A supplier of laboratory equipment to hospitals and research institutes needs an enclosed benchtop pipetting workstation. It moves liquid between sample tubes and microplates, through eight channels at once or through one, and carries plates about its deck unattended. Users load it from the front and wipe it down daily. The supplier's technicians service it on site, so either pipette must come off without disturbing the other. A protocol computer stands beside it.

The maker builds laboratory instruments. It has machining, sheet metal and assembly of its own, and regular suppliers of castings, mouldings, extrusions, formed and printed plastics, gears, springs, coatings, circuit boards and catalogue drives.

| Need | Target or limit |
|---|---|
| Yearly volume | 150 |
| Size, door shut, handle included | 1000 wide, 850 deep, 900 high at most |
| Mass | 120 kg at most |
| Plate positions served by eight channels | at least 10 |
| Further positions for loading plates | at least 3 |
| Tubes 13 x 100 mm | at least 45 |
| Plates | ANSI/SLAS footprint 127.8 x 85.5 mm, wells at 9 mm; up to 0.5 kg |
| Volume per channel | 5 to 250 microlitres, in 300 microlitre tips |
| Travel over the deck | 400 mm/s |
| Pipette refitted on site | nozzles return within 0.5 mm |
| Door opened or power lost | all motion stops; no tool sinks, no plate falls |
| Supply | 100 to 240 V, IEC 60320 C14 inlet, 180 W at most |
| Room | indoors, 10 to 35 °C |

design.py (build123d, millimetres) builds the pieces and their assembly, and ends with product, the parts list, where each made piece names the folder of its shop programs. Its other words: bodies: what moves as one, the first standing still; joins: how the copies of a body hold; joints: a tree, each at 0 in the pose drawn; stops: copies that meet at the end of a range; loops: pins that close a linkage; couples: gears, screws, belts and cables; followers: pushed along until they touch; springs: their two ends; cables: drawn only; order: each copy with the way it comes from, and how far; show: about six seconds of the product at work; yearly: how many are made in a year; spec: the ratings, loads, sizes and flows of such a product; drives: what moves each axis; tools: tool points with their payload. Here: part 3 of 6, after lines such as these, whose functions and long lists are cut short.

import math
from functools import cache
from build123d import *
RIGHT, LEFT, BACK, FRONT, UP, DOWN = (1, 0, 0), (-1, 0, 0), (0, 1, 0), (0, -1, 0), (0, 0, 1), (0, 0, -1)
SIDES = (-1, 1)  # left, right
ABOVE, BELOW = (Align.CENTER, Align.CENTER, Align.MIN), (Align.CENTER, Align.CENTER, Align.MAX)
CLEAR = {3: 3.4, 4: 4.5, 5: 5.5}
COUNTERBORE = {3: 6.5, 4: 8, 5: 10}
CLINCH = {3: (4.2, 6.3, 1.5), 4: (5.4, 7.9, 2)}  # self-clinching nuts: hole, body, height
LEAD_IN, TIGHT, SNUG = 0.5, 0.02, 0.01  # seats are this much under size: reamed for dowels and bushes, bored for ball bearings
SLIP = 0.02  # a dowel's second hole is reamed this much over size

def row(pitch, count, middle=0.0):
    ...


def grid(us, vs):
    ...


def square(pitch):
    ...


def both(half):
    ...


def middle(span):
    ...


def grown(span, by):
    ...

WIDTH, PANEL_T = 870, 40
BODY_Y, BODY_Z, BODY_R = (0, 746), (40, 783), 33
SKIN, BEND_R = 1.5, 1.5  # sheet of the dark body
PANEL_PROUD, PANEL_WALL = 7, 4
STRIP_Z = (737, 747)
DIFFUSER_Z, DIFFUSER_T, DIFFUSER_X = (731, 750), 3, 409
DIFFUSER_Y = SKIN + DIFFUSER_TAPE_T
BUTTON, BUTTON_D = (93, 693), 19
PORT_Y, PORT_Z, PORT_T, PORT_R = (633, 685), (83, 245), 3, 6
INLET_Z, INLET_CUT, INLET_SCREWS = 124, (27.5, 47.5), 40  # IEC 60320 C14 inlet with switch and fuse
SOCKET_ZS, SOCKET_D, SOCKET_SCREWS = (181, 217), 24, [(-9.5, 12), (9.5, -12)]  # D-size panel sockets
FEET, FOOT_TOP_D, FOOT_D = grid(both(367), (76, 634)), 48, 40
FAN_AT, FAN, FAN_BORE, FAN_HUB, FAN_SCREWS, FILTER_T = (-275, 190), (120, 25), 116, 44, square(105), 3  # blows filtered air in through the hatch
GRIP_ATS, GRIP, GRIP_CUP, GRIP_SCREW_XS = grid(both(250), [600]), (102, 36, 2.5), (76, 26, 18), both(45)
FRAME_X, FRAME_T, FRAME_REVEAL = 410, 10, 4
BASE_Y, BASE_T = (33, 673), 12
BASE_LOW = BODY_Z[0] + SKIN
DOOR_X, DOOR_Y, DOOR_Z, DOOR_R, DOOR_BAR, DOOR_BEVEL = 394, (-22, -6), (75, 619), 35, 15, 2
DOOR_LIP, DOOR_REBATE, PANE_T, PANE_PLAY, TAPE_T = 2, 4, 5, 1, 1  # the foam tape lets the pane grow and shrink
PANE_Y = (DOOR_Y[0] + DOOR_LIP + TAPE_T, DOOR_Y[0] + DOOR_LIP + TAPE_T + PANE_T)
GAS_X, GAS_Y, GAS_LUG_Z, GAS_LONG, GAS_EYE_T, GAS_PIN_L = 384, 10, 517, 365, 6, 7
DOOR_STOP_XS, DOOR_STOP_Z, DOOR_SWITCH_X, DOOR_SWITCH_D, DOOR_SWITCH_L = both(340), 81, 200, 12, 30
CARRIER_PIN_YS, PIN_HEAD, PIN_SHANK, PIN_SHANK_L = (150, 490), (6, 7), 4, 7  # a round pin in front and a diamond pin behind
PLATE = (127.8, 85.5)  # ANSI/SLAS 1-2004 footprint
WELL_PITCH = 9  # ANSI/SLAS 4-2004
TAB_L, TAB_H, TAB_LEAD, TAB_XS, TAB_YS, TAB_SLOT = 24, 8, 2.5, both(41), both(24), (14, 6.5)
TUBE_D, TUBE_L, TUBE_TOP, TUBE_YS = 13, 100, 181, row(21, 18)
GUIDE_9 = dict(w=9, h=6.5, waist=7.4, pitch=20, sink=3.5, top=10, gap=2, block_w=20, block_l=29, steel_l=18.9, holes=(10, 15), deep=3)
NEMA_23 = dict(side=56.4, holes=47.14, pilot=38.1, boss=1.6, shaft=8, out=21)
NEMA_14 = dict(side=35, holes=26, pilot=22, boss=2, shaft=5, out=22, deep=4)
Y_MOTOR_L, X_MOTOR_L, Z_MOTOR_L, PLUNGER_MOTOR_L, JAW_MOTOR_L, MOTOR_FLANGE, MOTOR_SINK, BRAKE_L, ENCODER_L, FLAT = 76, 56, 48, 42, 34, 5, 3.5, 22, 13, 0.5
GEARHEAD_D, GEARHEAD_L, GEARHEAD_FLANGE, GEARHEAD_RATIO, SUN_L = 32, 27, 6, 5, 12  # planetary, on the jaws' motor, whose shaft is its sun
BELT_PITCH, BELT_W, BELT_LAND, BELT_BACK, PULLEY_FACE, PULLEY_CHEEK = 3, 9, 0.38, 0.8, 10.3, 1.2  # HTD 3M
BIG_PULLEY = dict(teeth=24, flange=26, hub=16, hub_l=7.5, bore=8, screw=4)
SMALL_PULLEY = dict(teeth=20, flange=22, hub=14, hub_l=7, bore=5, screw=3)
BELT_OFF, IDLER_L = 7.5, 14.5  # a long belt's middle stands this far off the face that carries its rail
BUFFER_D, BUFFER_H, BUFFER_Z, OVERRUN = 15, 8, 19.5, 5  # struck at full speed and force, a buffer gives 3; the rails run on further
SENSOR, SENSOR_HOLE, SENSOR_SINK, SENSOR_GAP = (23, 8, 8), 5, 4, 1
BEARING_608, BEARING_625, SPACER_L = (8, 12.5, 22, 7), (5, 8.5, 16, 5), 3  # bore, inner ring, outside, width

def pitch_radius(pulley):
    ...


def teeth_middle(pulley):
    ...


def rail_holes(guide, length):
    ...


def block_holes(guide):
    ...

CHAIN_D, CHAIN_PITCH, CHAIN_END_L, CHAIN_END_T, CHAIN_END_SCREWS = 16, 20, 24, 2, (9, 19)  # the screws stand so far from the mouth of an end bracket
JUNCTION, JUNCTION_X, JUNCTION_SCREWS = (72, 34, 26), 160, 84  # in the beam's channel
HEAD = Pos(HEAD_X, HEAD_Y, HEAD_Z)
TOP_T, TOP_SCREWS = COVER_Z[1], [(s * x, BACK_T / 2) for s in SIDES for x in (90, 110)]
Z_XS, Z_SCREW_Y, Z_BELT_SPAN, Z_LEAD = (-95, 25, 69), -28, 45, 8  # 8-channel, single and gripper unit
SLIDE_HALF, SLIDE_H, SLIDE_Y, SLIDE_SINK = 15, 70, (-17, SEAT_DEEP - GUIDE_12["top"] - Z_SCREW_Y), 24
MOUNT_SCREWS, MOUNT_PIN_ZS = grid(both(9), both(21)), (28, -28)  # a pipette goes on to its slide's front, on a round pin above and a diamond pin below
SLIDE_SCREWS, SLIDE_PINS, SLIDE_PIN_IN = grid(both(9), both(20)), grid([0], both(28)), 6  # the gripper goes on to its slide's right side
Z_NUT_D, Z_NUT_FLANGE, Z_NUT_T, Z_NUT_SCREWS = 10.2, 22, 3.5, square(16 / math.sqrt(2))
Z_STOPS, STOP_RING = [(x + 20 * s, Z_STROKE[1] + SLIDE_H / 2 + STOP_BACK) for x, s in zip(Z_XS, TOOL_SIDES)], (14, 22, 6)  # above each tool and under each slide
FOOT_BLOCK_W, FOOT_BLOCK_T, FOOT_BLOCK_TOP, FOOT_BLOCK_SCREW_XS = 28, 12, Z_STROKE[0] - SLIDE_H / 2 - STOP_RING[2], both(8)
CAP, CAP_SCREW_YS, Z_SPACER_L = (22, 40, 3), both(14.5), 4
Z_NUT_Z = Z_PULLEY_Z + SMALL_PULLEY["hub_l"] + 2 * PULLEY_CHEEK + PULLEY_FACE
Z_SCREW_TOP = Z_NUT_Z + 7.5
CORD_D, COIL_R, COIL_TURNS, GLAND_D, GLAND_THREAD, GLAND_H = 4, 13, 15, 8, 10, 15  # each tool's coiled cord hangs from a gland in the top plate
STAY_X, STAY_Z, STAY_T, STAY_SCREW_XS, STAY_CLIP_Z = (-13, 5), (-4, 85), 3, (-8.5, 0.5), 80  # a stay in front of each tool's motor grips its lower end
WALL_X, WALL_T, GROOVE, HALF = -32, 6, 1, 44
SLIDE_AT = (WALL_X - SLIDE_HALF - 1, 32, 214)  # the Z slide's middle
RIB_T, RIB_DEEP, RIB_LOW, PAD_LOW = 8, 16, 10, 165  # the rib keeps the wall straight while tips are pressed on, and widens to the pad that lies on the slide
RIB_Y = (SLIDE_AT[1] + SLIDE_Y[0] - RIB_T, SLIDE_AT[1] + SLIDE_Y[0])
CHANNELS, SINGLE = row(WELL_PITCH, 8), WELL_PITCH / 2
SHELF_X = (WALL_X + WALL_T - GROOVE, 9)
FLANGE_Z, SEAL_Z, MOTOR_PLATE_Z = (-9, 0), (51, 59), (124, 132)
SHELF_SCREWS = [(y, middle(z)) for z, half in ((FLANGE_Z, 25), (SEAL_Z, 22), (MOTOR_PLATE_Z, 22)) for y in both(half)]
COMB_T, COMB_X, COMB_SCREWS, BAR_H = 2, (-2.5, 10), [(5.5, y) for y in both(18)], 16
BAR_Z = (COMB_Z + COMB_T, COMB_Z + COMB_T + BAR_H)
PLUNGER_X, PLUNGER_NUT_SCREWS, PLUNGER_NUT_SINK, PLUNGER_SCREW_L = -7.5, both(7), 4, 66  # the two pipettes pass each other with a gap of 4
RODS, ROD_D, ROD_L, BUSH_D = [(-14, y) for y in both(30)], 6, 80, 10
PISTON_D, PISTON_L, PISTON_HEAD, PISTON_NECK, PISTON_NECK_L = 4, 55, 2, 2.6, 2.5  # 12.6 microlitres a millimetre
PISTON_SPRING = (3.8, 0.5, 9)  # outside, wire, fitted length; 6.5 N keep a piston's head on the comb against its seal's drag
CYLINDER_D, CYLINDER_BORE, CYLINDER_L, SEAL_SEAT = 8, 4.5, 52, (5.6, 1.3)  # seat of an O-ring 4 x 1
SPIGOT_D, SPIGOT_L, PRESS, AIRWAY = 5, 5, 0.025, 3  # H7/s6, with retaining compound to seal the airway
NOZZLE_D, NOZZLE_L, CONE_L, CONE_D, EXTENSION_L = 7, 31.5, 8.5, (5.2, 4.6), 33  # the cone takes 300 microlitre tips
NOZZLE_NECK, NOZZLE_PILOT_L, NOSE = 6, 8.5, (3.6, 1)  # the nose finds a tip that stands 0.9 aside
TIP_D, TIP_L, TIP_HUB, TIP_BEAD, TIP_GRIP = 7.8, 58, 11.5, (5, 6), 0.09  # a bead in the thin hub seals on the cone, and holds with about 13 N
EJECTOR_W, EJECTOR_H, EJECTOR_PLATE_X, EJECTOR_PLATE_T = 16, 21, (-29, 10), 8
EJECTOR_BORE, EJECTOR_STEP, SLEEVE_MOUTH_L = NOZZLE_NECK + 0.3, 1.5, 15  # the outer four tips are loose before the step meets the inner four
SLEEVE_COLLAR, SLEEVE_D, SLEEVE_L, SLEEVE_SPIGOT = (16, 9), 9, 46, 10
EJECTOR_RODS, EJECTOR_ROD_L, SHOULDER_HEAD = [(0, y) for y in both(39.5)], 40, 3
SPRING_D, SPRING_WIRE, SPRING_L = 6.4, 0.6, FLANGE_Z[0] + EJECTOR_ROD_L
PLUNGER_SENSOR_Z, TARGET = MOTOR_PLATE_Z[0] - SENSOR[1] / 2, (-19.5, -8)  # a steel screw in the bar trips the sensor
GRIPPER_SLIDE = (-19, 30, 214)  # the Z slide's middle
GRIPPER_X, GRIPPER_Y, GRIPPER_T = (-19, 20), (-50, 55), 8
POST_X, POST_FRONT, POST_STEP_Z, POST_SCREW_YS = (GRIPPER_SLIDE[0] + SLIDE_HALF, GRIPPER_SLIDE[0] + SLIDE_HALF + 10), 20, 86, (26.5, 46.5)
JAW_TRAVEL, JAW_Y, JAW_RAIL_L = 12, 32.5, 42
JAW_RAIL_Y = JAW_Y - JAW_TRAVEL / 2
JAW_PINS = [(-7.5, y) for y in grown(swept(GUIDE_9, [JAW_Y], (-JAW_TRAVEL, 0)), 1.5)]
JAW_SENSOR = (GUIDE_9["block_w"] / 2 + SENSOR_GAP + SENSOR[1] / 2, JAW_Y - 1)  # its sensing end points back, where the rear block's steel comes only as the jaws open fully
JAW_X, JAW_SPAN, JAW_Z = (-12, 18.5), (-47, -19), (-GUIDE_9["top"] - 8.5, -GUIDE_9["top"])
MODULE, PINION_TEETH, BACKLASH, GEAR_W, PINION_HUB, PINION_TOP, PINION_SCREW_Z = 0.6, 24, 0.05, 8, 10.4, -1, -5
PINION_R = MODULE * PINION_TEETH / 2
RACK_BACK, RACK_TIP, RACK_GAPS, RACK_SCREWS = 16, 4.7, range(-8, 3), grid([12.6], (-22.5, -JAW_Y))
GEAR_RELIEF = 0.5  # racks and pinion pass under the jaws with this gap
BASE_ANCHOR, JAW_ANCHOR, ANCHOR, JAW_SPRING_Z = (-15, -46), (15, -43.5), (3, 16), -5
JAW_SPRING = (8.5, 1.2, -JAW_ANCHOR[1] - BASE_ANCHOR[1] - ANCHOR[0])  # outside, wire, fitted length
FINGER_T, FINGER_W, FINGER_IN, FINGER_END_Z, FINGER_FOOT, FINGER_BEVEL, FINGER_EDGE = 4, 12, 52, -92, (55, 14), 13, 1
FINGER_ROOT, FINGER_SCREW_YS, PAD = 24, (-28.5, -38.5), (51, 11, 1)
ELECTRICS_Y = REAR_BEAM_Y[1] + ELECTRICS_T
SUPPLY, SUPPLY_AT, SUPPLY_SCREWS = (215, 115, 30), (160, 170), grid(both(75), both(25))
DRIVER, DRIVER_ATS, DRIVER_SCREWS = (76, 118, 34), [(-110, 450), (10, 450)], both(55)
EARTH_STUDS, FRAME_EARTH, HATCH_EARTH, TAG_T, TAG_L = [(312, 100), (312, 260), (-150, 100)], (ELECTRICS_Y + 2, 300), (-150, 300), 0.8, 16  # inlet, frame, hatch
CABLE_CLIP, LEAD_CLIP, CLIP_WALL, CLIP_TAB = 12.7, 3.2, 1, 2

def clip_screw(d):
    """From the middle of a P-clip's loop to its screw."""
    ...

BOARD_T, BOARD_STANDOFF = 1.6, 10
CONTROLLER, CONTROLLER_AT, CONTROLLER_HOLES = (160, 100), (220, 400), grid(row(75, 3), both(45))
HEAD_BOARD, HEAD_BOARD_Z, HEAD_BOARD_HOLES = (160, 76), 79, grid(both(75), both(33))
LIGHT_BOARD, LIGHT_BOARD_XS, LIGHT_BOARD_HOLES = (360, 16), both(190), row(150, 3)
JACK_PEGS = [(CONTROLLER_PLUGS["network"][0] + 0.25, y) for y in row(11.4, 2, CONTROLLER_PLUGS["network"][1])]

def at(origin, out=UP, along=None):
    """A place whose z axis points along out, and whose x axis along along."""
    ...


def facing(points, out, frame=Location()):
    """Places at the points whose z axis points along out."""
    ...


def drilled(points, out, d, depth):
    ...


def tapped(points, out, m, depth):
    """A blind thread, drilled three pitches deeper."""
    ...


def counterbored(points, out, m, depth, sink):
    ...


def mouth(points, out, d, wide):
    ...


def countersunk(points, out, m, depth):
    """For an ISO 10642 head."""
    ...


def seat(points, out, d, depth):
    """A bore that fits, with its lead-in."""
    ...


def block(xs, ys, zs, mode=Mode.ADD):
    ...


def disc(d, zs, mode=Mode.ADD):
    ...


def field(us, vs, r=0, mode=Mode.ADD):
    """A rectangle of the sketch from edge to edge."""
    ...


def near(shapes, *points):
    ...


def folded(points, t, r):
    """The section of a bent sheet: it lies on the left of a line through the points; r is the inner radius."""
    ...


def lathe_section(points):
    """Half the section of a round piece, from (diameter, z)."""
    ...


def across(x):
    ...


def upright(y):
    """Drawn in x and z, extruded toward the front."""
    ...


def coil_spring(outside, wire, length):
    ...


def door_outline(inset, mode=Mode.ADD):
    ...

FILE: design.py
@cache
def make_cord_stay():
    with BuildPart() as stay:
        with BuildSketch():
            field(STAY_X, STAY_Z, 2)
        extrude(amount=STAY_T)
        drilled([(x, 0, STAY_T) for x in STAY_SCREW_XS], UP, CLEAR[3], STAY_T)
        drilled([(-clip_screw(CORD_D), STAY_CLIP_Z, STAY_T)], UP, 3, STAY_T)
    return stay.part


@cache
def make_foot_block():
    """Carries the lead screw's lower bearing, in which the journal floats."""
    with BuildPart() as foot:
        with BuildSketch() as plan:
            field(both(FOOT_BLOCK_W / 2), (-11, -Z_SCREW_Y))
            fillet(plan.vertices().group_by(Axis.Y)[0], 10)
        extrude(amount=-FOOT_BLOCK_T)
        seat([(0, 0, 0)], UP, BEARING_625[2] - SNUG, BEARING_625[3] + 1)
        drilled([(0, 0, 0)], UP, BEARING_625[2] - 3, FOOT_BLOCK_T)
        tapped([(x, -Z_SCREW_Y, -FOOT_BLOCK_T / 2) for x in FOOT_BLOCK_SCREW_XS], BACK, 4, 10)
    return foot.part


@cache
def make_stop_ring():
    with BuildPart() as ring:
        disc(STOP_RING[1], (0, STOP_RING[2]))
        disc(STOP_RING[0], (0, STOP_RING[2]), Mode.SUBTRACT)
    return ring.part


@cache
def make_bearing_cap():
    with BuildPart() as cap:
        with BuildSketch():
            RectangleRounded(*CAP[:2], 6)
            Circle(BEARING_625[2] / 2 - 1.5, mode=Mode.SUBTRACT)
        extrude(amount=CAP[2])
        drilled([(0, y, CAP[2]) for y in CAP_SCREW_YS], UP, CLEAR[3], CAP[2])
    return cap.part


# ================================================================ pipettes
def pipette_wall(hand):
    """The spine of a pipette: a groove for each shelf, a rib outside with the pad for the Z slide's front, and a tongue that meets the upper buffer."""
    (slide_x, slide_y, slide_z), inner, shoulder = SLIDE_AT, WALL_X + WALL_T, MOTOR_PLATE_Z[1] + 5
    rib_y, top = sorted(hand * y for y in RIB_Y), slide_z + SLIDE_H / 2
    with BuildPart() as wall:
        with BuildSketch(across(WALL_X)) as side:
            field(both(HALF), (FLANGE_Z[0], shoulder))
            field(sorted((hand * RIB_Y[0], hand * (slide_y + SLIDE_HALF))), (FLANGE_Z[0], top))
            fillet(near(side.vertices(), (hand * RIB_Y[0], shoulder)), 7.5)
        extrude(amount=WALL_T)
        block((WALL_X - RIB_DEEP, WALL_X), rib_y, (RIB_LOW, top))
        block((slide_x - SLIDE_HALF, WALL_X), rib_y, (PAD_LOW, top))
        for zs in (FLANGE_Z, SEAL_Z, MOTOR_PLATE_Z):
            block((inner - GROOVE, inner), both(2 * HALF), grown(zs, 0.05), Mode.SUBTRACT)
        countersunk([(WALL_X, y, z) for y, z in SHELF_SCREWS], LEFT, 3, WALL_T)
        drilled([(slide_x + x, hand * RIB_Y[1], slide_z + z) for x, z in MOUNT_SCREWS], (0, hand, 0), CLEAR[4], RIB_T)
        seat([(slide_x, hand * RIB_Y[1], slide_z + z) for z in MOUNT_PIN_ZS], (0, hand, 0), PIN_HEAD[0] + SLIP, RIB_T)
        drilled([(inner, SENSOR_HOLE, PLUNGER_SENSOR_Z)], RIGHT, 3, WALL_T)
    return wall.part


def make_left_wall():
    return pipette_wall(1)


def make_right_wall():
    return pipette_wall(-1)


def shelf(zs, far=SHELF_X[1]):
    """A plate that stands in a groove of the wall, with the threads of its two screws."""
    with BuildSketch(Plane.XY.offset(zs[0])) as plan:
        field((SHELF_X[0], far), both(HALF))
        chamfer(plan.vertices().group_by(Axis.X)[0], 3.5)
    extrude(plan.sketch, zs[1] - zs[0])
    tapped([(SHELF_X[0], y, z) for y, z in SHELF_SCREWS if z == middle(zs)], LEFT, 3, 8.5)


@cache
def make_nozzle_flange():
    with BuildPart() as flange:
        shelf(FLANGE_Z)
        drilled([(0, y, 0) for y in CHANNELS], UP, NOZZLE_D + 0.1, -FLANGE_Z[0])
        drilled([(x, y, 0) for x, y in EJECTOR_RODS], UP, 4.2, -FLANGE_Z[0])
    return flange.part


@cache
def make_seal_plate():
    """Holds the cylinders down and their O-rings in."""
    (low, top), thick = SEAL_Z, SEAL_Z[1] - SEAL_Z[0]
    with BuildPart() as plate:
        shelf(SEAL_Z, COMB_X[1])
        drilled([(0, y, low) for y in CHANNELS], DOWN, CYLINDER_D + 0.1, CYLINDER_L - low)
        drilled([(0, y, top) for y in CHANNELS], UP, PISTON_D + 0.3, thick)
        drilled([(x, y, top) for x, y in EJECTOR_RODS], UP, CLEAR[4], thick)
        seat([(x, y, top) for x, y in RODS], UP, ROD_D + 0.1, thick)
        drilled([(x, y, top) for x, y in COMB_SCREWS], UP, COUNTERBORE[3], 2.5)  # room for the comb's screws
    return plate.part


@cache
def make_motor_plate():
    low, top = MOTOR_PLATE_Z
    with BuildPart() as plate:
        shelf(MOTOR_PLATE_Z, PLUNGER_X + NEMA_14["side"] / 2)
        seat([(PLUNGER_X, 0, top)], UP, NEMA_14["pilot"] + 0.2, top - low)
        counterbored([(PLUNGER_X + x, y, low) for x, y in square(NEMA_14["holes"])], DOWN, 3, top - low, MOTOR_SINK)
        seat([(x, y, low) for x, y in RODS], DOWN, ROD_D - TIGHT, top - low)
        for s in SIDES:  # the cord's stay goes on the end that faces the front
            tapped([(PLUNGER_X - s * x, s * HALF, middle(MOTOR_PLATE_Z)) for x in STAY_SCREW_XS], (0, s, 0), 3, 6)
    return plate.part


@cache
def make_piston_bar():
    low, top = BAR_Z
    with BuildPart() as bar:
        with BuildSketch(Plane.XY.offset(low)):
            field((WALL_X + WALL_T + 2, COMB_X[1]), both(HALF), 2)
        extrude(amount=BAR_H)
        drilled([(0, y, low) for y in CHANNELS], DOWN, PISTON_D + 0.2, PISTON_HEAD + PISTON_SPRING[2])
        tapped([(x, y, low) for x, y in COMB_SCREWS], DOWN, 3, 7.5)
        seat([(x, y, low) for x, y in RODS], DOWN, BUSH_D, BAR_H)  # H7
        seat([(x, y, low) for x, y in EJECTOR_RODS], DOWN, 4 - TIGHT, BAR_H)
        drilled([(PLUNGER_X, 0, top)], UP, 6.6, BAR_H)
        seat([(PLUNGER_X, 0, top)], UP, 8.2, 6)
        tapped([(*TARGET, top)], UP, 3, 9)
        mouth([(*TARGET, top)], UP, 3, 2.24 * 3)
        counterbored([(PLUNGER_X, y, low) for y in PLUNGER_NUT_SCREWS], DOWN, 3, BAR_H, PLUNGER_NUT_SINK)
    return bar.part


@cache
def make_piston_comb():
    """Its slots take the pistons' necks; their heads rest on it."""
    with BuildPart() as comb:
        with BuildSketch():
            field(COMB_X, grown(CHANNELS[::7], 4.5))
            with Locations(*[(COMB_X[0], y) for y in CHANNELS]):
                SlotCenterToCenter(-2 * COMB_X[0], PISTON_NECK + 0.2, mode=Mode.SUBTRACT)
        extrude(amount=COMB_T)
        drilled([(x, y, COMB_T) for x, y in COMB_SCREWS], UP, CLEAR[3], COMB_T)
    return comb.part


@cache
def make_piston():
    neck = (-PISTON_HEAD - PISTON_NECK_L, -PISTON_HEAD)
    with BuildPart() as piston:
        revolve(lathe_section([(0, 0), (PISTON_D, 0), (PISTON_D, neck[1]), (PISTON_NECK, neck[1]), (PISTON_NECK, neck[0]), (PISTON_D, neck[0]),
                               (PISTON_D, 1.5 - PISTON_L), (PISTON_D - 1, -PISTON_L), (0, -PISTON_L)]), Axis.Z)
    return piston.part


@cache
def make_piston_spring():
    return coil_spring(*PISTON_SPRING)


@cache
def make_cylinder():
    with BuildPart() as cylinder:
        disc(CYLINDER_D, (0, CYLINDER_L))
        drilled([(0, 0, 0)], DOWN, CYLINDER_BORE, CYLINDER_L)
        drilled([(0, 0, 0)], DOWN, SPIGOT_D, SPIGOT_L + 1)
        drilled([(0, 0, CYLINDER_L)], UP, *SEAL_SEAT)
    return cylinder.part


SPIGOT = [(NOZZLE_D, 0), (SPIGOT_D + PRESS, 0), (SPIGOT_D + PRESS, SPIGOT_L - 0.6), (SPIGOT_D - 0.4, SPIGOT_L), (AIRWAY, SPIGOT_L)]
NOZZLE_END = -NOZZLE_L - CONE_L
NOZZLE_TAPER = [(NOSE[0], NOZZLE_END), (CONE_D[1] + (CONE_D[0] - CONE_D[1]) * NOSE[1] / CONE_L, NOZZLE_END + NOSE[1]), (CONE_D[0], -NOZZLE_L),
                (NOZZLE_NECK, -NOZZLE_L), (NOZZLE_NECK, -NOZZLE_PILOT_L), (NOZZLE_D, -NOZZLE_PILOT_L)]


@cache
def make_nozzle():
    with BuildPart() as nozzle:
        revolve(lathe_section([*SPIGOT, (AIRWAY, NOZZLE_END), *NOZZLE_TAPER]), Axis.Z)
    return nozzle.part


def make_nozzle_extension():
    with BuildPart() as extension:
        revolve(lathe_section([*SPIGOT, (AIRWAY, -EXTENSION_L), (NOZZLE_D, -EXTENSION_L)]), Axis.Z)
        drilled([(0, 0, -EXTENSION_L)], DOWN, SPIGOT_D, SPIGOT_L + 1)
    return extension.part


def make_ejector_block():
    with BuildPart() as ejector:
        with BuildSketch():
            RectangleRounded(EJECTOR_W, 2 * HALF, 1.5)
        extrude(amount=-EJECTOR_H)
        drilled([(0, y, 0) for y in CHANNELS], UP, EJECTOR_BORE, EJECTOR_H)
        with BuildSketch(Plane.XY.offset(-EJECTOR_H)):
            RectangleRounded(EJECTOR_W - 4, 4 * WELL_PITCH, 3.5)
        extrude(amount=EJECTOR_STEP, mode=Mode.SUBTRACT)
        tapped([(x, y, 0) for x, y in EJECTOR_RODS], UP, 3, 8.5)
    return ejector.part


def make_ejector_plate():
    with BuildPart() as plate:
        with BuildSketch():
            field(EJECTOR_PLATE_X, both(HALF), 1.5)
        extrude(amount=-EJECTOR_PLATE_T)
        seat([(0, SINGLE, -EJECTOR_PLATE_T)], DOWN, SLEEVE_SPIGOT, EJECTOR_PLATE_T)
        drilled([(x, y, 0) for x, y in EJECTOR_RODS], UP, 3, EJECTOR_PLATE_T)
    return plate.part


def make_ejector_sleeve():
    (collar, high), bore, top, step = SLEEVE_COLLAR, NOZZLE_D + 0.3, EJECTOR_PLATE_T - 1, SLEEVE_MOUTH_L - SLEEVE_L
    with BuildPart() as sleeve:
        revolve(lathe_section([(bore, top), (SLEEVE_SPIGOT - 0.4, top), (SLEEVE_SPIGOT + PRESS, top - 0.6), (SLEEVE_SPIGOT + PRESS, 0), (collar, 0), (collar, -high / 2),
                               (SLEEVE_D, -high), (SLEEVE_D, -SLEEVE_L), (EJECTOR_BORE, -SLEEVE_L), (EJECTOR_BORE, step - 0.3), (bore, step)]), Axis.Z)
    return sleeve.part


@cache
def make_ejector_spring():
    return coil_spring(SPRING_D, SPRING_WIRE, SPRING_L)


# ================================================================ gripper
def make_gripper_post():
    slide_y, slide_z = GRIPPER_SLIDE[1:]
    thick = POST_X[1] - POST_X[0]
    with BuildPart() as post:
        with BuildSketch(across(POST_X[0])) as side:
            field((POST_FRONT, GRIPPER_Y[1]), (GRIPPER_T, POST_STEP_Z))
            field((slide_y - SLIDE_HALF, GRIPPER_Y[1]), (POST_STEP_Z, slide_z + SLIDE_H / 2))
            fillet(near(side.vertices(), (POST_FRONT, POST_STEP_Z)), 4)
            field((POST_FRONT + 8, GRIPPER_Y[1] - 8), (GRIPPER_T + 25, slide_z - SLIDE_H / 2 - 5), 8, Mode.SUBTRACT)
        extrude(amount=thick)
        drilled([(POST_X[1], slide_y + y, slide_z + z) for y, z in SLIDE_SCREWS], RIGHT, CLEAR[4], thick)
        seat([(POST_X[0], slide_y + y, slide_z + z) for y, z in SLIDE_PINS], LEFT, 3 + SLIP, thick)
        tapped([(middle(POST_X), y, GRIPPER_T) for y in POST_SCREW_YS], DOWN, 4, 10)
    return post.part

def make_gripper_base():
    with BuildPart() as base:
        with BuildSketch():
            field(GRIPPER_X, GRIPPER_Y, 4)
        extrude(amount=GRIPPER_T)
        seat([(0, 0, GRIPPER_T)], UP, NEMA_14["pilot"] + 0.2, NEMA_14["boss"] + 0.5)
        drilled([(0, 0, 0)], DOWN, PINION_HUB + 0.6, GRIPPER_T)
        counterbored([(x, y, 0) for x, y in square(NEMA_14["holes"])], DOWN, 3, GRIPPER_T, MOTOR_SINK)
        drilled([(0, y + dy, 0) for y in both(JAW_RAIL_Y) for dy in rail_holes(GUIDE_9, JAW_RAIL_L)] + [(JAW_SENSOR[0], JAW_SENSOR[1] - SENSOR_HOLE, 0)], DOWN, 3, GRIPPER_T)
        seat([(x, y, 0) for x, y in JAW_PINS + [BASE_ANCHOR]], DOWN, 3 - TIGHT, GRIPPER_T)
        countersunk([(middle(POST_X), y, 0) for y in POST_SCREW_YS], DOWN, 4, GRIPPER_T)
        tapped([(x, GRIPPER_Y[0], GRIPPER_T / 2) for x in STAY_SCREW_XS], FRONT, 3, 6)
    return base.part


JAW_BLOCK_HOLES, JAW_SINK = [(x, y - JAW_Y) for y, x in block_holes(GUIDE_9)], 3


@cache
def make_jaw():
    with BuildPart() as jaw:
        with BuildSketch(Plane.XY.offset(JAW_Z[0])):
            field(JAW_X, JAW_SPAN, 2)
        extrude(amount=JAW_Z[1] - JAW_Z[0])
        counterbored([(x, y, JAW_Z[0]) for x, y in JAW_BLOCK_HOLES], DOWN, 3, JAW_Z[1] - JAW_Z[0], JAW_SINK)
        drilled([(x, y, JAW_Z[0]) for x, y in RACK_SCREWS + grid([0], FINGER_SCREW_YS)], DOWN, 3, JAW_Z[1] - JAW_Z[0])
        seat([(*JAW_ANCHOR, JAW_Z[1])], UP, ANCHOR[0] - TIGHT, JAW_Z[1] - JAW_Z[0])
    return jaw.part


def make_jaw_spring():
    return coil_spring(*JAW_SPRING)


@cache
def make_jaw_rack():
    """Module 0.6, 20 degrees."""
    def half_gap(depth):
        return math.pi * MODULE / 4 + BACKLASH / 2 - depth * math.tan(math.radians(20))

    with BuildPart() as rack:
        with BuildSketch():
            field((PINION_R - MODULE, RACK_BACK), (JAW_SPAN[0], RACK_TIP))
            with Locations(*[(PINION_R, k * math.pi * MODULE) for k in RACK_GAPS]):
                flank = [(depth, half_gap(depth)) for depth in (1.25 * MODULE, -MODULE)]
                Polygon(*flank, *[(u, -v) for u, v in flank[::-1]], align=None, mode=Mode.SUBTRACT)
        extrude(amount=-GEAR_W)
        block((0, RACK_BACK), (JAW_SPAN[1], RACK_TIP), (-GEAR_RELIEF, 0), Mode.SUBTRACT)
        drilled([(x, y, 0) for x, y in RACK_SCREWS], UP, CLEAR[3], GEAR_W)
    return rack.part


def make_pinion():
    """24 involute teeth of module 0.6; a set screw bears on the flat of the gearhead's shaft."""
    base, root, tip = PINION_R * math.cos(math.radians(20)), PINION_R - 1.25 * MODULE, PINION_R + MODULE

    def flank(r, side):
        roll = math.acos(min(base / r, 1))
        turn = (math.pi * MODULE / 2 - BACKLASH) / (2 * PINION_R) + math.tan(math.radians(20)) - math.radians(20) - math.tan(roll) + roll
        return (r * math.cos(turn), side * r * math.sin(turn))

    radii = [base + (tip - base) * k / 3 for k in range(4)]
    with BuildSketch() as tooth:
        with BuildLine():
            for side in SIDES:
                Line(flank(root - 0.2, side), flank(base, side))
                Spline(*[flank(r, side) for r in radii])
            Line(flank(tip, -1), flank(tip, 1))
            Line(flank(root - 0.2, -1), flank(root - 0.2, 1))
        make_face()
    with BuildPart() as pinion:
        with BuildSketch(Plane.XY.offset(JAW_Z[0] - GEAR_W)):
            Circle(root)
            with PolarLocations(0, PINION_TEETH):
                add(tooth.sketch)
        extrude(amount=GEAR_W - GEAR_RELIEF)
        disc(PINION_HUB, (JAW_Z[0] - GEAR_RELIEF, PINION_TOP))
        disc(NEMA_14["shaft"], (JAW_Z[0] - GEAR_W, PINION_TOP), Mode.SUBTRACT)
        drilled([(PINION_HUB / 2, 0, PINION_SCREW_Z)], RIGHT, 3, PINION_HUB / 2)
    return pinion.part


FINGER_L = JAW_Z[0] - FINGER_END_Z


@cache
def make_finger():
    """Drawn flat from its tip up along y; z = 0 is the gripping side."""
    wide, high = FINGER_FOOT
    with BuildPart() as finger:
        section = folded([(FINGER_L, FINGER_ROOT - FINGER_IN), (FINGER_L, FINGER_T), (high, FINGER_T)], FINGER_T, FINGER_T + 1)
        extrude(Plane.YZ * section, FINGER_W / 2, both=True)
        with BuildSketch() as foot:
            field(both(wide / 2), (0, high))
            field(both(FINGER_W / 2), (high, 2 * high))
            fillet(near(foot.vertices(), *[(x, high) for x in (*both(wide / 2), *both(FINGER_W / 2))]), 2.5)
        extrude(amount=FINGER_T)
        with BuildSketch(Plane.YZ):
            Polygon((0, FINGER_EDGE), ((FINGER_T - FINGER_EDGE) / math.tan(math.radians(FINGER_BEVEL)), FINGER_T), (0, FINGER_T), align=None)
        extrude(amount=wide, both=True, mode=Mode.SUBTRACT)
        drilled([(0, FINGER_L, -y - FINGER_IN) for y in FINGER_SCREW_YS], BACK, CLEAR[3], FINGER_T)
    return finger.part


@cache
def make_finger_pad():
    with BuildPart() as pad:
        with BuildSketch():
            RectangleRounded(*PAD[:2], 2)
        extrude(amount=-PAD[2])
    return pad.part


# ================================================================ circuit boards
def bare_board(size, holes):
    with BuildPart() as board:
        Box(*size, BOARD_T, align=ABOVE)
        drilled([(x, y, BOARD_T) for x, y in holes], UP, 3.2, BOARD_T)
    return board.part


def make_controller_board():
    return bare_board(CONTROLLER, CONTROLLER_HOLES + JACK_PEGS)


def make_head_board():
    return bare_board(HEAD_BOARD, HEAD_BOARD_HOLES)


@cache
def make_light_board():
    return bare_board(LIGHT_BOARD, grid(LIGHT_BOARD_HOLES, [0]))


# ================================================================ bought parts
def hexagon(across_flats):
    with BuildSketch() as section:
        RegularPolygon(across_flats / 2, 6, major_radius=False)
    return section.sketch


@cache
def make_screw(head, m, length):
    """ISO 4762 cap, ISO 7380 button, ISO 10642 countersunk and ISO 4026 set screws."""
    wide = {"Cap": {3: 5.5, 4: 7, 5: 8.5}, "Button": {3: 5.7, 4: 7.6}, "Countersunk": {3: 6.72, 4: 8.96}, "Set": {3: 3, 4: 4}}[head][m]
    outline, top, key, deep = {
        "Cap": ([(m, 0), (wide, 0), (wide, 0.9 * m), (wide - 0.2 * m, m)], m, {3: 2.5, 4: 3, 5: 4}[m], 0.55 * m),
        "Button": ([(m, 0), (wide, 0), (wide, 0.08 * m), (0.8 * wide, 0.36 * m), (0.5 * wide, 0.55 * m)], 0.55 * m, 0.625 * m, 0.35 * m),
        "Countersunk": ([(m, (m - wide) / 2), (wide, 0)], 0, 0.625 * m, 0.45 * m),
        "Set": ([(m, 0)], 0, m / 2, 0.4 * m)}[head]
    with BuildPart() as screw:
        revolve(lathe_section([(0, -length), (0.76 * m, -length), (m, 0.12 * m - length), *outline, (0, top)]), Axis.Z)
        extrude(Pos(0, 0, top) * hexagon(key), -deep, mode=Mode.SUBTRACT)
    return screw.part


@cache
def make_shoulder_screw(d, length, m, thread):
    head, high, key = {4: (7, SHOULDER_HEAD, 2), 6: (10, 4.5, 3)}[d]
    with BuildPart() as screw:
        disc(m, (-thread, 0))
        disc(d - 0.04, (0, length))
        disc(head, (length, length + high))
        extrude(Pos(0, 0, length + high) * hexagon(key), -high / 2, mode=Mode.SUBTRACT)
    return screw.part


@cache
def make_thumb_screw():
    with BuildPart() as screw:
        disc(4, (-25, 0))
        disc(8, (0, 6))
        disc(16, (6, 9.5))
    return screw.part


@cache
def make_nut(across_flats, bore, high, flange=0):
    with BuildPart() as nut:
        extrude(hexagon(across_flats), high)
        if flange:
            disc(flange, (0, 1))
        disc(bore, (0, high), Mode.SUBTRACT)
    return nut.part


@cache
def make_lock_nut():
    with BuildPart() as nut:
        extrude(hexagon(8), 4.7)
        disc(7.5, (4.7, 6.2))
        disc(5, (0, 6.2), Mode.SUBTRACT)
    return nut.part


@cache
def make_clinch_nut(m):
    shank, body, high = CLINCH[m]
    with BuildPart() as nut:
        disc(shank, (-0.9, 0))
        disc(body, (0, high))
        disc(m, (-0.9, high), Mode.SUBTRACT)
    return nut.part


@cache
def make_rod(d, length):
    """Magnets and studs."""
    with BuildPart() as rod:
        disc(d, (0, length))
    return rod.part


@cache
def make_clip(d):
    """A P-clip; the cables run along y."""
    with BuildPart() as clip:
        with BuildSketch(Plane.XZ):
            field((0, clip_screw(d) + 3.5), (0, CLIP_TAB))
            with Locations((0, d / 2 + CLIP_WALL)):
                Circle(d / 2 + CLIP_WALL)
                Circle(d / 2, mode=Mode.SUBTRACT)
        extrude(amount=4, both=True)
        drilled([(clip_screw(d), 0, CLIP_TAB)], UP, CLEAR[3], CLIP_TAB)
    return clip.part


@cache
def make_standoff(length):
    with BuildPart() as standoff:
        extrude(hexagon(5.5), length)
        disc(3, (-6, 0))
        disc(3, (length - 7, length), Mode.SUBTRACT)
    return standoff.part


@cache
def make_ring(bore, outside, length):
    """Bushes, sleeves, washers and bearing rings."""
    with BuildPart() as ring:
        disc(outside, (0, length))
        disc(bore, (0, length), Mode.SUBTRACT)
    return ring.part


def make_inner_ring(bearing):
    return make_ring(bearing[0], bearing[1], bearing[3])


@cache
def make_outer_ring(bearing):
    _, inner, outside, wide = bearing
    with BuildPart() as ring:
        revolve(lathe_section([(inner + 0.2, 0.3), (outside - 4, 0.3), (outside - 4, 0), (outside, 0), (outside, wide), (outside - 4, wide), (outside - 4, wide - 0.3), (inner + 0.2, wide - 0.3)]), Axis.Z)
    return ring.part


@cache
def make_insert():
    with BuildPart() as insert:
        disc(5, (-8, 0))
        disc(4, (-8, 0), Mode.SUBTRACT)
    return insert.part


@cache
def make_pin(d, length):
    with BuildPart() as pin:
        disc(d, (0, length))
        chamfer(pin.edges().filter_by(GeomType.CIRCLE), d / 10)
    return pin.part


@cache
def make_locating_pin(diamond):
    """Its head is ground g6; the diamond head bears along x only."""
    d, high = PIN_HEAD
    with BuildPart() as pin:
        revolve(lathe_section([(0, 0), (d, 0), (d, high / 2), (d / 2, high), (0, high)]), Axis.Z)
        if diamond:
            with BuildSketch():
                Polygon((0.6 * d, 0), (0, 0.4 * d), (-0.6 * d, 0), (0, -0.4 * d), align=None)
            extrude(amount=high, mode=Mode.INTERSECT)
        disc(PIN_SHANK, (-PIN_SHANK_L, 0))
    return pin.part


@cache
def make_anchor():
    """The spring's hook lies in its neck, 3 from the end."""
    d, long = ANCHOR
    neck = row(JAW_SPRING[1] + 0.2, 2, long - 3)
    with BuildPart() as pin:
        disc(d, (0, long))
        disc(d, neck, Mode.SUBTRACT)
        disc(d - 1, neck)
    return pin.part


@cache
def make_o_ring():
    with BuildPart() as ring:
        Torus(PISTON_D / 2 + 0.5, 0.5)
    return ring.part


@cache
def make_foot():
    with BuildPart() as foot:
        Cone(FOOT_D / 2, FOOT_TOP_D / 2, BASE_LOW, align=BELOW)
        fillet(foot.edges().filter_by(GeomType.CIRCLE).sort_by(Axis.Z)[0], 2)
        disc(8, (0, BASE_T - 1))
    return foot.part


@cache
def make_buffer():
    with BuildPart() as buffer:
        disc(BUFFER_D, (0, BUFFER_H))
        disc(4, (-10, 0))
    return buffer.part


@cache
def make_grip():
    with BuildPart() as grip:
        with BuildSketch():
            RectangleRounded(*GRIP[:2], 6)
        extrude(amount=GRIP[2])
        with BuildSketch():
            RectangleRounded(*GRIP_CUP[:2], 5)
        extrude(amount=-GRIP_CUP[2])
        with BuildSketch(Plane.XY.offset(GRIP[2])):
            RectangleRounded(GRIP_CUP[0] - 4, GRIP_CUP[1] - 4, 3)
        extrude(amount=-GRIP_CUP[2], mode=Mode.SUBTRACT)
        countersunk([(x, 0, GRIP[2]) for x in GRIP_SCREW_XS], UP, 3, GRIP[2])
    return grip.part


def make_fan():
    """Frame, struts and hub; it blows along +z. The blades are left off."""
    side, deep = FAN
    with BuildPart() as fan:
        with BuildSketch():
            RectangleRounded(side, side, 6)
            Circle(FAN_BORE / 2, mode=Mode.SUBTRACT)
        extrude(amount=deep)
        for xs, ys in ((both(side / 2), both(3)), (both(3), both(side / 2))):
            block(xs, ys, (deep - 3, deep))
        disc(FAN_HUB, (2, deep))
        drilled([(x, y, deep) for x, y in FAN_SCREWS], UP, CLEAR[4], deep)
    return fan.part


def make_fan_filter():
    """A finger guard that carries a dust mesh; the mesh is left off."""
    with BuildPart() as guard:
        with BuildSketch():
            RectangleRounded(FAN[0], FAN[0], 6)
            Circle(FAN_BORE / 2, mode=Mode.SUBTRACT)
            with Locations(*grid(row(7, 16), [0])):
                Rectangle(1.5, FAN[0])
            Rectangle(FAN[0], 3)
        extrude(amount=FILTER_T)
        drilled([(x, y, FILTER_T) for x, y in FAN_SCREWS], UP, CLEAR[4], FILTER_T)
    return guard.part


@cache
def make_gland():
    with BuildPart() as gland:
        disc(GLAND_D, (-GLAND_THREAD, GLAND_H))
        extrude(hexagon(11), 3)
        extrude(Pos(0, 0, 6) * hexagon(11), GLAND_H - 8)
        disc(CORD_D, (-GLAND_THREAD, GLAND_H), Mode.SUBTRACT)
    return gland.part


def make_diffuser_tape():
    with BuildPart() as tape:
        block(both(DIFFUSER_X), (SKIN, DIFFUSER_Y), (DIFFUSER_Z[0], STRIP_Z[0]))
    return tape.part


def make_pane_tape():
    with BuildPart() as tape:
        with BuildSketch(upright(PANE_Y[0])):
            door_outline(DOOR_BAR - DOOR_REBATE + PANE_PLAY)
            door_outline(DOOR_BAR, Mode.SUBTRACT)
        extrude(amount=TAPE_T)
    return tape.part


@cache
def make_door_stop():
    with BuildPart() as stop:
        Cone(4.2, 5, -DOOR_Y[1], align=BELOW)
    return stop.part


def rail_section(guide, play):
    w, waist, h = guide["w"] / 2 + play, guide["waist"] / 2 + play, guide["h"]
    side = [(w, 0), (w, 0.45 * h), (waist, 0.58 * h), (waist, 0.68 * h), (w, 0.8 * h), (w, h + play)]
    with BuildSketch(Plane.YZ) as section:
        Polygon(*side, *[(-u, v) for u, v in side[::-1]], align=None)
    return section.sketch


def make_rail(guide, length):
    with BuildPart() as rail:
        extrude(rail_section(guide, 0), length / 2, both=True)
        holes = [(x, 0, guide["h"]) for x in rail_holes(guide, length)]
        drilled(holes, UP, 3.5, guide["h"])
        drilled(holes, UP, 6, guide["sink"])
    return rail.part


def make_guide_block(guide):
    with BuildPart() as carriage:
        block(both(guide["steel_l"] / 2), both(guide["block_w"] / 2), (guide["gap"], guide["top"]))
        block(both(guide["block_l"] / 2), both(guide["block_w"] / 2 - 0.4), (guide["gap"], guide["top"] - 0.5))  # end caps with wipers
        extrude(rail_section(guide, 0.05), guide["block_l"], both=True, mode=Mode.SUBTRACT)
        drilled([(x, y, guide["top"]) for x, y in block_holes(guide)], UP, 3, guide["deep"])
    return carriage.part


def make_stator(nema, length):
    """The shaft points to +z from the flange at z = 0; the plug sits on -y."""
    side, holes = nema["side"], square(nema["holes"])
    with BuildPart() as motor:
        Box(side, side, length, align=BELOW)
        chamfer(motor.edges().filter_by(Axis.Z), 4)
        if nema is NEMA_23:
            with Locations(*[(math.copysign(side / 2, x), math.copysign(side / 2, y), -MOTOR_FLANGE) for x, y in holes]):
                Box(19, 19, length, align=BELOW, mode=Mode.SUBTRACT)
        drilled([(x, y, 0) for x, y in holes], UP, *((5.1, MOTOR_FLANGE) if nema is NEMA_23 else (3, nema["deep"])))
        disc(nema["pilot"], (0, nema["boss"]))
        disc(nema["shaft"] + 0.1, (-length, nema["boss"]), Mode.SUBTRACT)
        disc(0.55 * side + 0.4, (8 - length, -8), Mode.SUBTRACT)
        block(both(8), (-side / 2, 5 - side / 2), (1.5 - length, 6.5 - length), Mode.SUBTRACT)
    return motor.part


def make_rotor(nema, length, screw=0):
    """Magnet core and shaft; the shaft has a flat on +x, or is a lead screw."""
    with BuildPart() as rotor:
        disc(nema["shaft"], (-length, nema["boss"] + 1 if screw else nema["out"]))
        disc(0.55 * nema["side"], (8.05 - length, -8.05))
        if screw:
            disc(6, (nema["boss"] + 1, screw))
        else:
            block((nema["shaft"] / 2 - FLAT, nema["shaft"]), both(nema["shaft"]), (nema["boss"] + 1, nema["out"]), Mode.SUBTRACT)
    return rotor.part


def make_gearhead():
    """Ring gear and flanges. Its face at z = 0 is a NEMA 14 face, and the motor's pilot sits in its rear."""
    side = NEMA_14["side"]
    with BuildPart() as gearhead:
        with Locations((0, 0, 0), (0, 0, GEARHEAD_FLANGE - GEARHEAD_L)):
            Box(side, side, GEARHEAD_FLANGE, align=BELOW)
        chamfer(gearhead.edges().filter_by(Axis.Z), 4)
        disc(GEARHEAD_D, (-GEARHEAD_L, 0))
        drilled([(x, y, 0) for x, y in square(NEMA_14["holes"])], UP, 3, NEMA_14["deep"])
        disc(NEMA_14["pilot"], (0, NEMA_14["boss"]))
        disc(NEMA_14["shaft"] + 0.1, (-GEARHEAD_L, NEMA_14["boss"]), Mode.SUBTRACT)
        disc(NEMA_14["pilot"] + 0.1, (-GEARHEAD_L, -GEARHEAD_FLANGE), Mode.SUBTRACT)
    return gearhead.part


def make_planet_carrier():
    """The gearhead's output; its shaft has a flat on +x. The planets are left out."""
    shaft, low = NEMA_14["shaft"], NEMA_14["boss"] - GEARHEAD_L
    with BuildPart() as carrier:
        disc(NEMA_14["pilot"] - 1, grown((low, -GEARHEAD_FLANGE), -0.05))
        disc(shaft, (low / 2, NEMA_14["out"]))
        block((shaft / 2 - FLAT, shaft), both(shaft), (NEMA_14["boss"] + 1, NEMA_14["out"]), Mode.SUBTRACT)
        disc(shaft + 1, (low, SUN_L - GEARHEAD_L + 1), Mode.SUBTRACT)
    return carrier.part


@cache
def make_encoder():
    with BuildPart() as encoder:
        disc(30, (-ENCODER_L, 0))
        block(both(9), (-17, 0), (-ENCODER_L, 0))
        block(both(6), (-17, -13), (3 - ENCODER_L, -4), Mode.SUBTRACT)  # socket
    return encoder.part


def make_brake(nema, length):
    with BuildPart() as brake:
        disc(nema["side"] - 1, (-length, 0))
        disc(nema["shaft"] + 1, (-length, 0), Mode.SUBTRACT)
    return brake.part


def toothed_wheel(pulley, low):
    """Teeth, and both cheeks if it has any, from low up."""
    r = pitch_radius(pulley) - BELT_LAND
    with BuildSketch(Plane.XY.offset(low)) as teeth:
        Circle(r)
        with PolarLocations(r - 0.35, pulley["teeth"]):
            Circle(0.95, mode=Mode.SUBTRACT)
    extrude(teeth.sketch, PULLEY_FACE + 2 * PULLEY_CHEEK)
    for z in (low, low + PULLEY_CHEEK + PULLEY_FACE) if pulley["flange"] else ():
        disc(pulley["flange"], (z, z + PULLEY_CHEEK))


def make_pulley(pulley):
    with BuildPart() as wheel:
        disc(pulley["hub"], (0, pulley["hub_l"]))
        toothed_wheel(pulley, pulley["hub_l"])
        disc(pulley["bore"], (0, 2 * teeth_middle(pulley)), Mode.SUBTRACT)
        drilled([(pulley["hub"] / 2, 0, pulley["hub_l"] / 2)], RIGHT, pulley["screw"], pulley["hub"] / 2)
    return wheel.part


@cache
def make_idler_core():
    with BuildPart() as core:
        disc(12, (0, 1))
        disc(9, (0, IDLER_L))
        disc(5.1, (0, IDLER_L), Mode.SUBTRACT)
    return core.part


@cache
def make_idler_wheel():
    with BuildPart() as wheel:
        toothed_wheel(BIG_PULLEY, BELT_OFF - PULLEY_FACE / 2 - PULLEY_CHEEK)
        disc(9.1, (0, IDLER_L), Mode.SUBTRACT)
    return wheel.part


def make_belt(pulley, span):
    """Round two like pulleys on the x axis; its teeth are left off."""
    r = pitch_radius(pulley)
    with BuildPart() as belt:
        with BuildSketch():
            with Locations((span / 2, 0)):
                SlotCenterToCenter(span, 2 * (r + BELT_BACK))
                SlotCenterToCenter(span, 2 * (r - BELT_LAND), mode=Mode.SUBTRACT)
        extrude(amount=BELT_W / 2, both=True)
    return belt.part


Z_SHOULDER, Z_JOURNAL_END = TOP_T - 2 * BEARING_625[3], FOOT_BLOCK_TOP - BEARING_625[3] - 1


@cache
def make_lead_screw():
    with BuildPart() as screw:
        disc(BEARING_625[0], (Z_JOURNAL_END, Z_SCREW_TOP))
        disc(8, (FOOT_BLOCK_TOP + 0.5, Z_SHOULDER))
        block((BEARING_625[0] / 2 - FLAT, 4), both(4), (Z_NUT_Z - SMALL_PULLEY["hub_l"], Z_NUT_Z), Mode.SUBTRACT)
    return screw.part


@cache
def make_z_nut():
    with BuildPart() as nut:
        disc(Z_NUT_FLANGE, (0, Z_NUT_T))
        disc(Z_NUT_D, (-16, 0))
        disc(8.1, (-16, Z_NUT_T), Mode.SUBTRACT)
        drilled([(x, y, Z_NUT_T) for x, y in Z_NUT_SCREWS], UP, 3.5, Z_NUT_T)
    return nut.part


@cache
def make_plunger_nut():
    with BuildPart() as nut:
        disc(19, (0, 4.5))
        disc(8, (-5.5, 0))
        disc(10, (4.5, 8))  # the sprung half, which takes up the backlash
        disc(6.1, (-5.5, 8), Mode.SUBTRACT)
        drilled([(0, y, 0) for y in PLUNGER_NUT_SCREWS], DOWN, 3, 4.5)
    return nut.part


@cache
def make_sensor():
    with BuildPart() as sensor:
        Box(*SENSOR, align=ABOVE)
        drilled([(SENSOR_HOLE, 0, SENSOR[2])], UP, 3.2, SENSOR[2])
        drilled([(SENSOR_HOLE, 0, SENSOR[2])], UP, 6, SENSOR_SINK)
    return sensor.part


def gas_spring_eye():
    disc(12, both(GAS_EYE_T / 2))
    block((0, 16), both(4), both(GAS_EYE_T / 2))
    disc(6.1, both(GAS_EYE_T), Mode.SUBTRACT)


GAS_GUIDE = 188  # from the tube's eye to the rod's guide, which ends the stroke


def along_x(d, xs, mode=Mode.ADD):
    with Locations(*facing([(xs[0], 0, 0)], RIGHT)):
        Cylinder(d / 2, xs[1] - xs[0], align=ABOVE, mode=mode)


@cache
def make_gas_tube():
    with BuildPart() as tube:
        gas_spring_eye()
        along_x(15, (16, 196))
        along_x(12, (19, GAS_GUIDE), Mode.SUBTRACT)
        along_x(6.1, (GAS_GUIDE, 196), Mode.SUBTRACT)
    return tube.part


@cache
def make_gas_rod():
    with BuildPart() as rod:
        gas_spring_eye()
        along_x(6, (16, GAS_LONG - GAS_GUIDE))
        along_x(11.9, (GAS_LONG - GAS_GUIDE, GAS_LONG - GAS_GUIDE + 4))
    return rod.part


def make_door_switch():
    with BuildPart() as switch:
        disc(DOOR_SWITCH_D, (-DOOR_SWITCH_L, 0))
        disc(DOOR_SWITCH_D + 2, (0, 1.5))
    return switch.part


def make_button():
    with BuildPart() as button:
        revolve(lathe_section([(0, -32), (BUTTON_D - 3, -32), (BUTTON_D - 3, -22), (BUTTON_D, -22), (BUTTON_D, 0), (22, 0), (22, 0.8), (19, 2), (15, 2), (15, 1), (14.4, 1), (14.4, 2), (0, 2)]), Axis.Z)
    return button.part


def make_inlet():
    with BuildPart() as inlet:
        with BuildSketch():
            RectangleRounded(31, 51.5, 2)
            Polygon((-25, -4), (-15.5, -16), (15.5, -16), (25, -4), (25, 4), (15.5, 16), (-15.5, 16), (-25, 4), align=None)
        extrude(amount=3)
        with BuildSketch():
            RectangleRounded(INLET_CUT[0] - 0.5, INLET_CUT[1] - 0.5, 2)
        extrude(amount=-24)
        with BuildSketch(Plane.XY.offset(3)):
            Polygon((-12, -21.5), (12, -21.5), (12, -10), (7.5, -5.5), (-7.5, -5.5), (-12, -10), align=None)
        extrude(amount=-16, mode=Mode.SUBTRACT)
        for x, y in ((-7, -15.5), (0, -11.5), (7, -15.5)):
            block((x - 1, x + 1), (y - 2, y + 2), (-13, 1))
        block(both(12), (-3.5, 4), (3, 3.8))  # fuse drawer
        block(both(9.5), (8, 20), (3, 5.5))  # rocker
        countersunk([(x, 0, 3) for x in row(INLET_SCREWS, 2)], UP, 3, 3)
    return inlet.part


def make_socket(opening):
    with BuildPart() as socket:
        with BuildSketch():
            RectangleRounded(26, 31, 3.5)
        extrude(amount=2.5)
        disc(SOCKET_D - 0.4, (-26, 0))
        disc(20, (-2, 2.5), Mode.SUBTRACT)
        block(both(opening[0] / 2), both(opening[1] / 2), (-16, 0), Mode.SUBTRACT)
        countersunk([(x, y, 2.5) for x, y in SOCKET_SCREWS], UP, 3, 2.5)
    return socket.part


def make_supply():
    long, wide, high = SUPPLY
    with BuildPart() as supply:
        Box(*SUPPLY, align=ABOVE)
        block((long / 2 - 17, long / 2), both(wide / 2 - 1), (10, high), Mode.SUBTRACT)
        block((long / 2 - 14, long / 2 - 2), both(44), (10, 22))  # terminal strip
        drilled([(long / 2 - 8, y, 22) for y in row(9.5, 9)], UP, 7, 3)
        drilled([(x, y, 0) for x, y in SUPPLY_SCREWS], DOWN, 4, 5)
    return supply.part


@cache
def make_driver():
    wide, long, high = DRIVER
    with BuildPart() as driver:
        Box(wide, long, 4, align=ABOVE)
        block((-wide / 2, wide / 2 - 10), both(long / 2 - 9), (4, high))
        block((wide / 2 - 10, wide / 2), both(long / 2 - 12), (12, 24))  # plug-in terminals
        drilled([(0, y, 4) for y in DRIVER_SCREWS], UP, CLEAR[4], 4)
    return driver.part


@cache
def make_earth_tag():
    with BuildPart() as tag:
        disc(8, (0, TAG_T))
        block(both(2), (0, TAG_L), (0, TAG_T))
        block(both(2), (TAG_L / 2, TAG_L), (0, 4))
        disc(4.3, (0, TAG_T), Mode.SUBTRACT)
    return tag.part


def make_junction_box():
    with BuildPart() as box:
        with BuildSketch():
            RectangleRounded(*JUNCTION[:2], 3)
        extrude(amount=JUNCTION[2])
        block(both(JUNCTION_SCREWS / 2 + 4), both(6), (0, 3))
        drilled([(x, 0, 3) for x in row(JUNCTION_SCREWS, 2)], UP, CLEAR[3], 3)
    return box.part


@cache
def make_chain_end():
    """The chain enters at x = 0; its cables leave along +x."""
    half = CHAIN_D / 2 + 0.5
    with BuildPart() as end:
        block((0, CHAIN_END_L), both(half + CHAIN_END_T), (0, CHAIN_D))
        block((0, CHAIN_END_L), both(half), (CHAIN_END_T, CHAIN_D), Mode.SUBTRACT)
        drilled([(x, 0, CHAIN_END_T) for x in CHAIN_END_SCREWS], UP, CLEAR[3], CHAIN_END_T)
    return end.part


def make_microplate(high, well_d, well_deep):
    with BuildPart() as plate:
        with BuildSketch():
            RectangleRounded(*PLATE, 3)
        extrude(amount=TAB_H)
        with BuildSketch():
            RectangleRounded(PLATE[0] - 3, PLATE[1] - 3, 3)
        extrude(amount=high)
        drilled([(x, y, high) for x, y in grid(row(WELL_PITCH, 12), CHANNELS)], UP, well_d, well_deep)
    return plate.part


@cache
def make_tube():
    with BuildPart() as tube:
        disc(TUBE_D, (0, TUBE_L))
        fillet(tube.edges().filter_by(GeomType.CIRCLE).sort_by(Axis.Z)[0], TUBE_D / 2 - 1)
        offset(amount=-0.8, openings=tube.faces().sort_by(Axis.Z)[-1])
    return tube.part


@cache
def make_tip():
    def cone(deep, more):
        return (CONE_D[0] + (CONE_D[1] - CONE_D[0]) * deep / CONE_L + more, -deep)

    bore = [cone(0, 0.2), cone(TIP_BEAD[0] - 0.5, 0.2), *[cone(deep, -TIP_GRIP) for deep in TIP_BEAD], cone(TIP_BEAD[1] + 0.5, 0.2), cone(TIP_HUB, 0.2), (0.6, -TIP_L)]
    with BuildPart() as tip:
        revolve(lathe_section([*bore, (1.4, -TIP_L), (5.2, -TIP_HUB), (5.8, -TIP_HUB), (6.2, -1), (TIP_D, -1), (TIP_D, 0)]), Axis.Z)
    return tip.part


# ================================================================ where the copies stand
def on(places, points, out=UP):
    return [spot for place in places for spot in facing(points, out, place)]


def lifted(places, by):
    return [place * Pos(0, 0, by) for place in places]


def at_height(points, z):
    return [(x, y, z) for x, y in points]


def sideways(x, points, way=1):
    """Points (y, z) on both sides, facing outward (1) or inward (-1)."""
    return [at((s * x, y, z), (way * s, 0, 0), (0, way * s, 0)) for s in SIDES for y, z in points]


TOOLS = ("multi", "single", "gripper")
SHELL_X = WIDTH / 2 - PANEL_WALL
PORT = at((WIDTH / 2, middle(PORT_Y), middle(PORT_Z)), RIGHT, BACK)
INLET = PORT * Pos(0, INLET_Z - middle(PORT_Z))
SOCKETS = [PORT * Pos(0, z - middle(PORT_Z)) for z in SOCKET_ZS]
POWER_SUPPLY = at((SUPPLY_AT[0], ELECTRICS_Y, SUPPLY_AT[1]), BACK, RIGHT)
FAN_PLACE = at((FAN_AT[0], BODY_Y[1], FAN_AT[1]), FRONT, RIGHT)
CONTROLLER_SEAT = at((CONTROLLER_AT[0], ELECTRICS_Y, CONTROLLER_AT[1]), BACK, LEFT)
CONTROLLER_BOARD = CONTROLLER_SEAT * Pos(0, 0, BOARD_STANDOFF)
HEAD_BOARD_SEAT = HEAD * at((0, 0, HEAD_BOARD_Z), FRONT, RIGHT)
HEAD_BOARD_PLACE = HEAD_BOARD_SEAT * Pos(0, 0, BOARD_STANDOFF)
EARTHS = ([at((x, ELECTRICS_Y, z), BACK, UP) for x, z in EARTH_STUDS] + [at((HATCH_EARTH[0], BODY_Y[1], HATCH_EARTH[1]), FRONT, DOWN)]
          + [at((FRAME_X, *FRAME_EARTH), LEFT, BACK)])  # the last under a screw, the others on studs
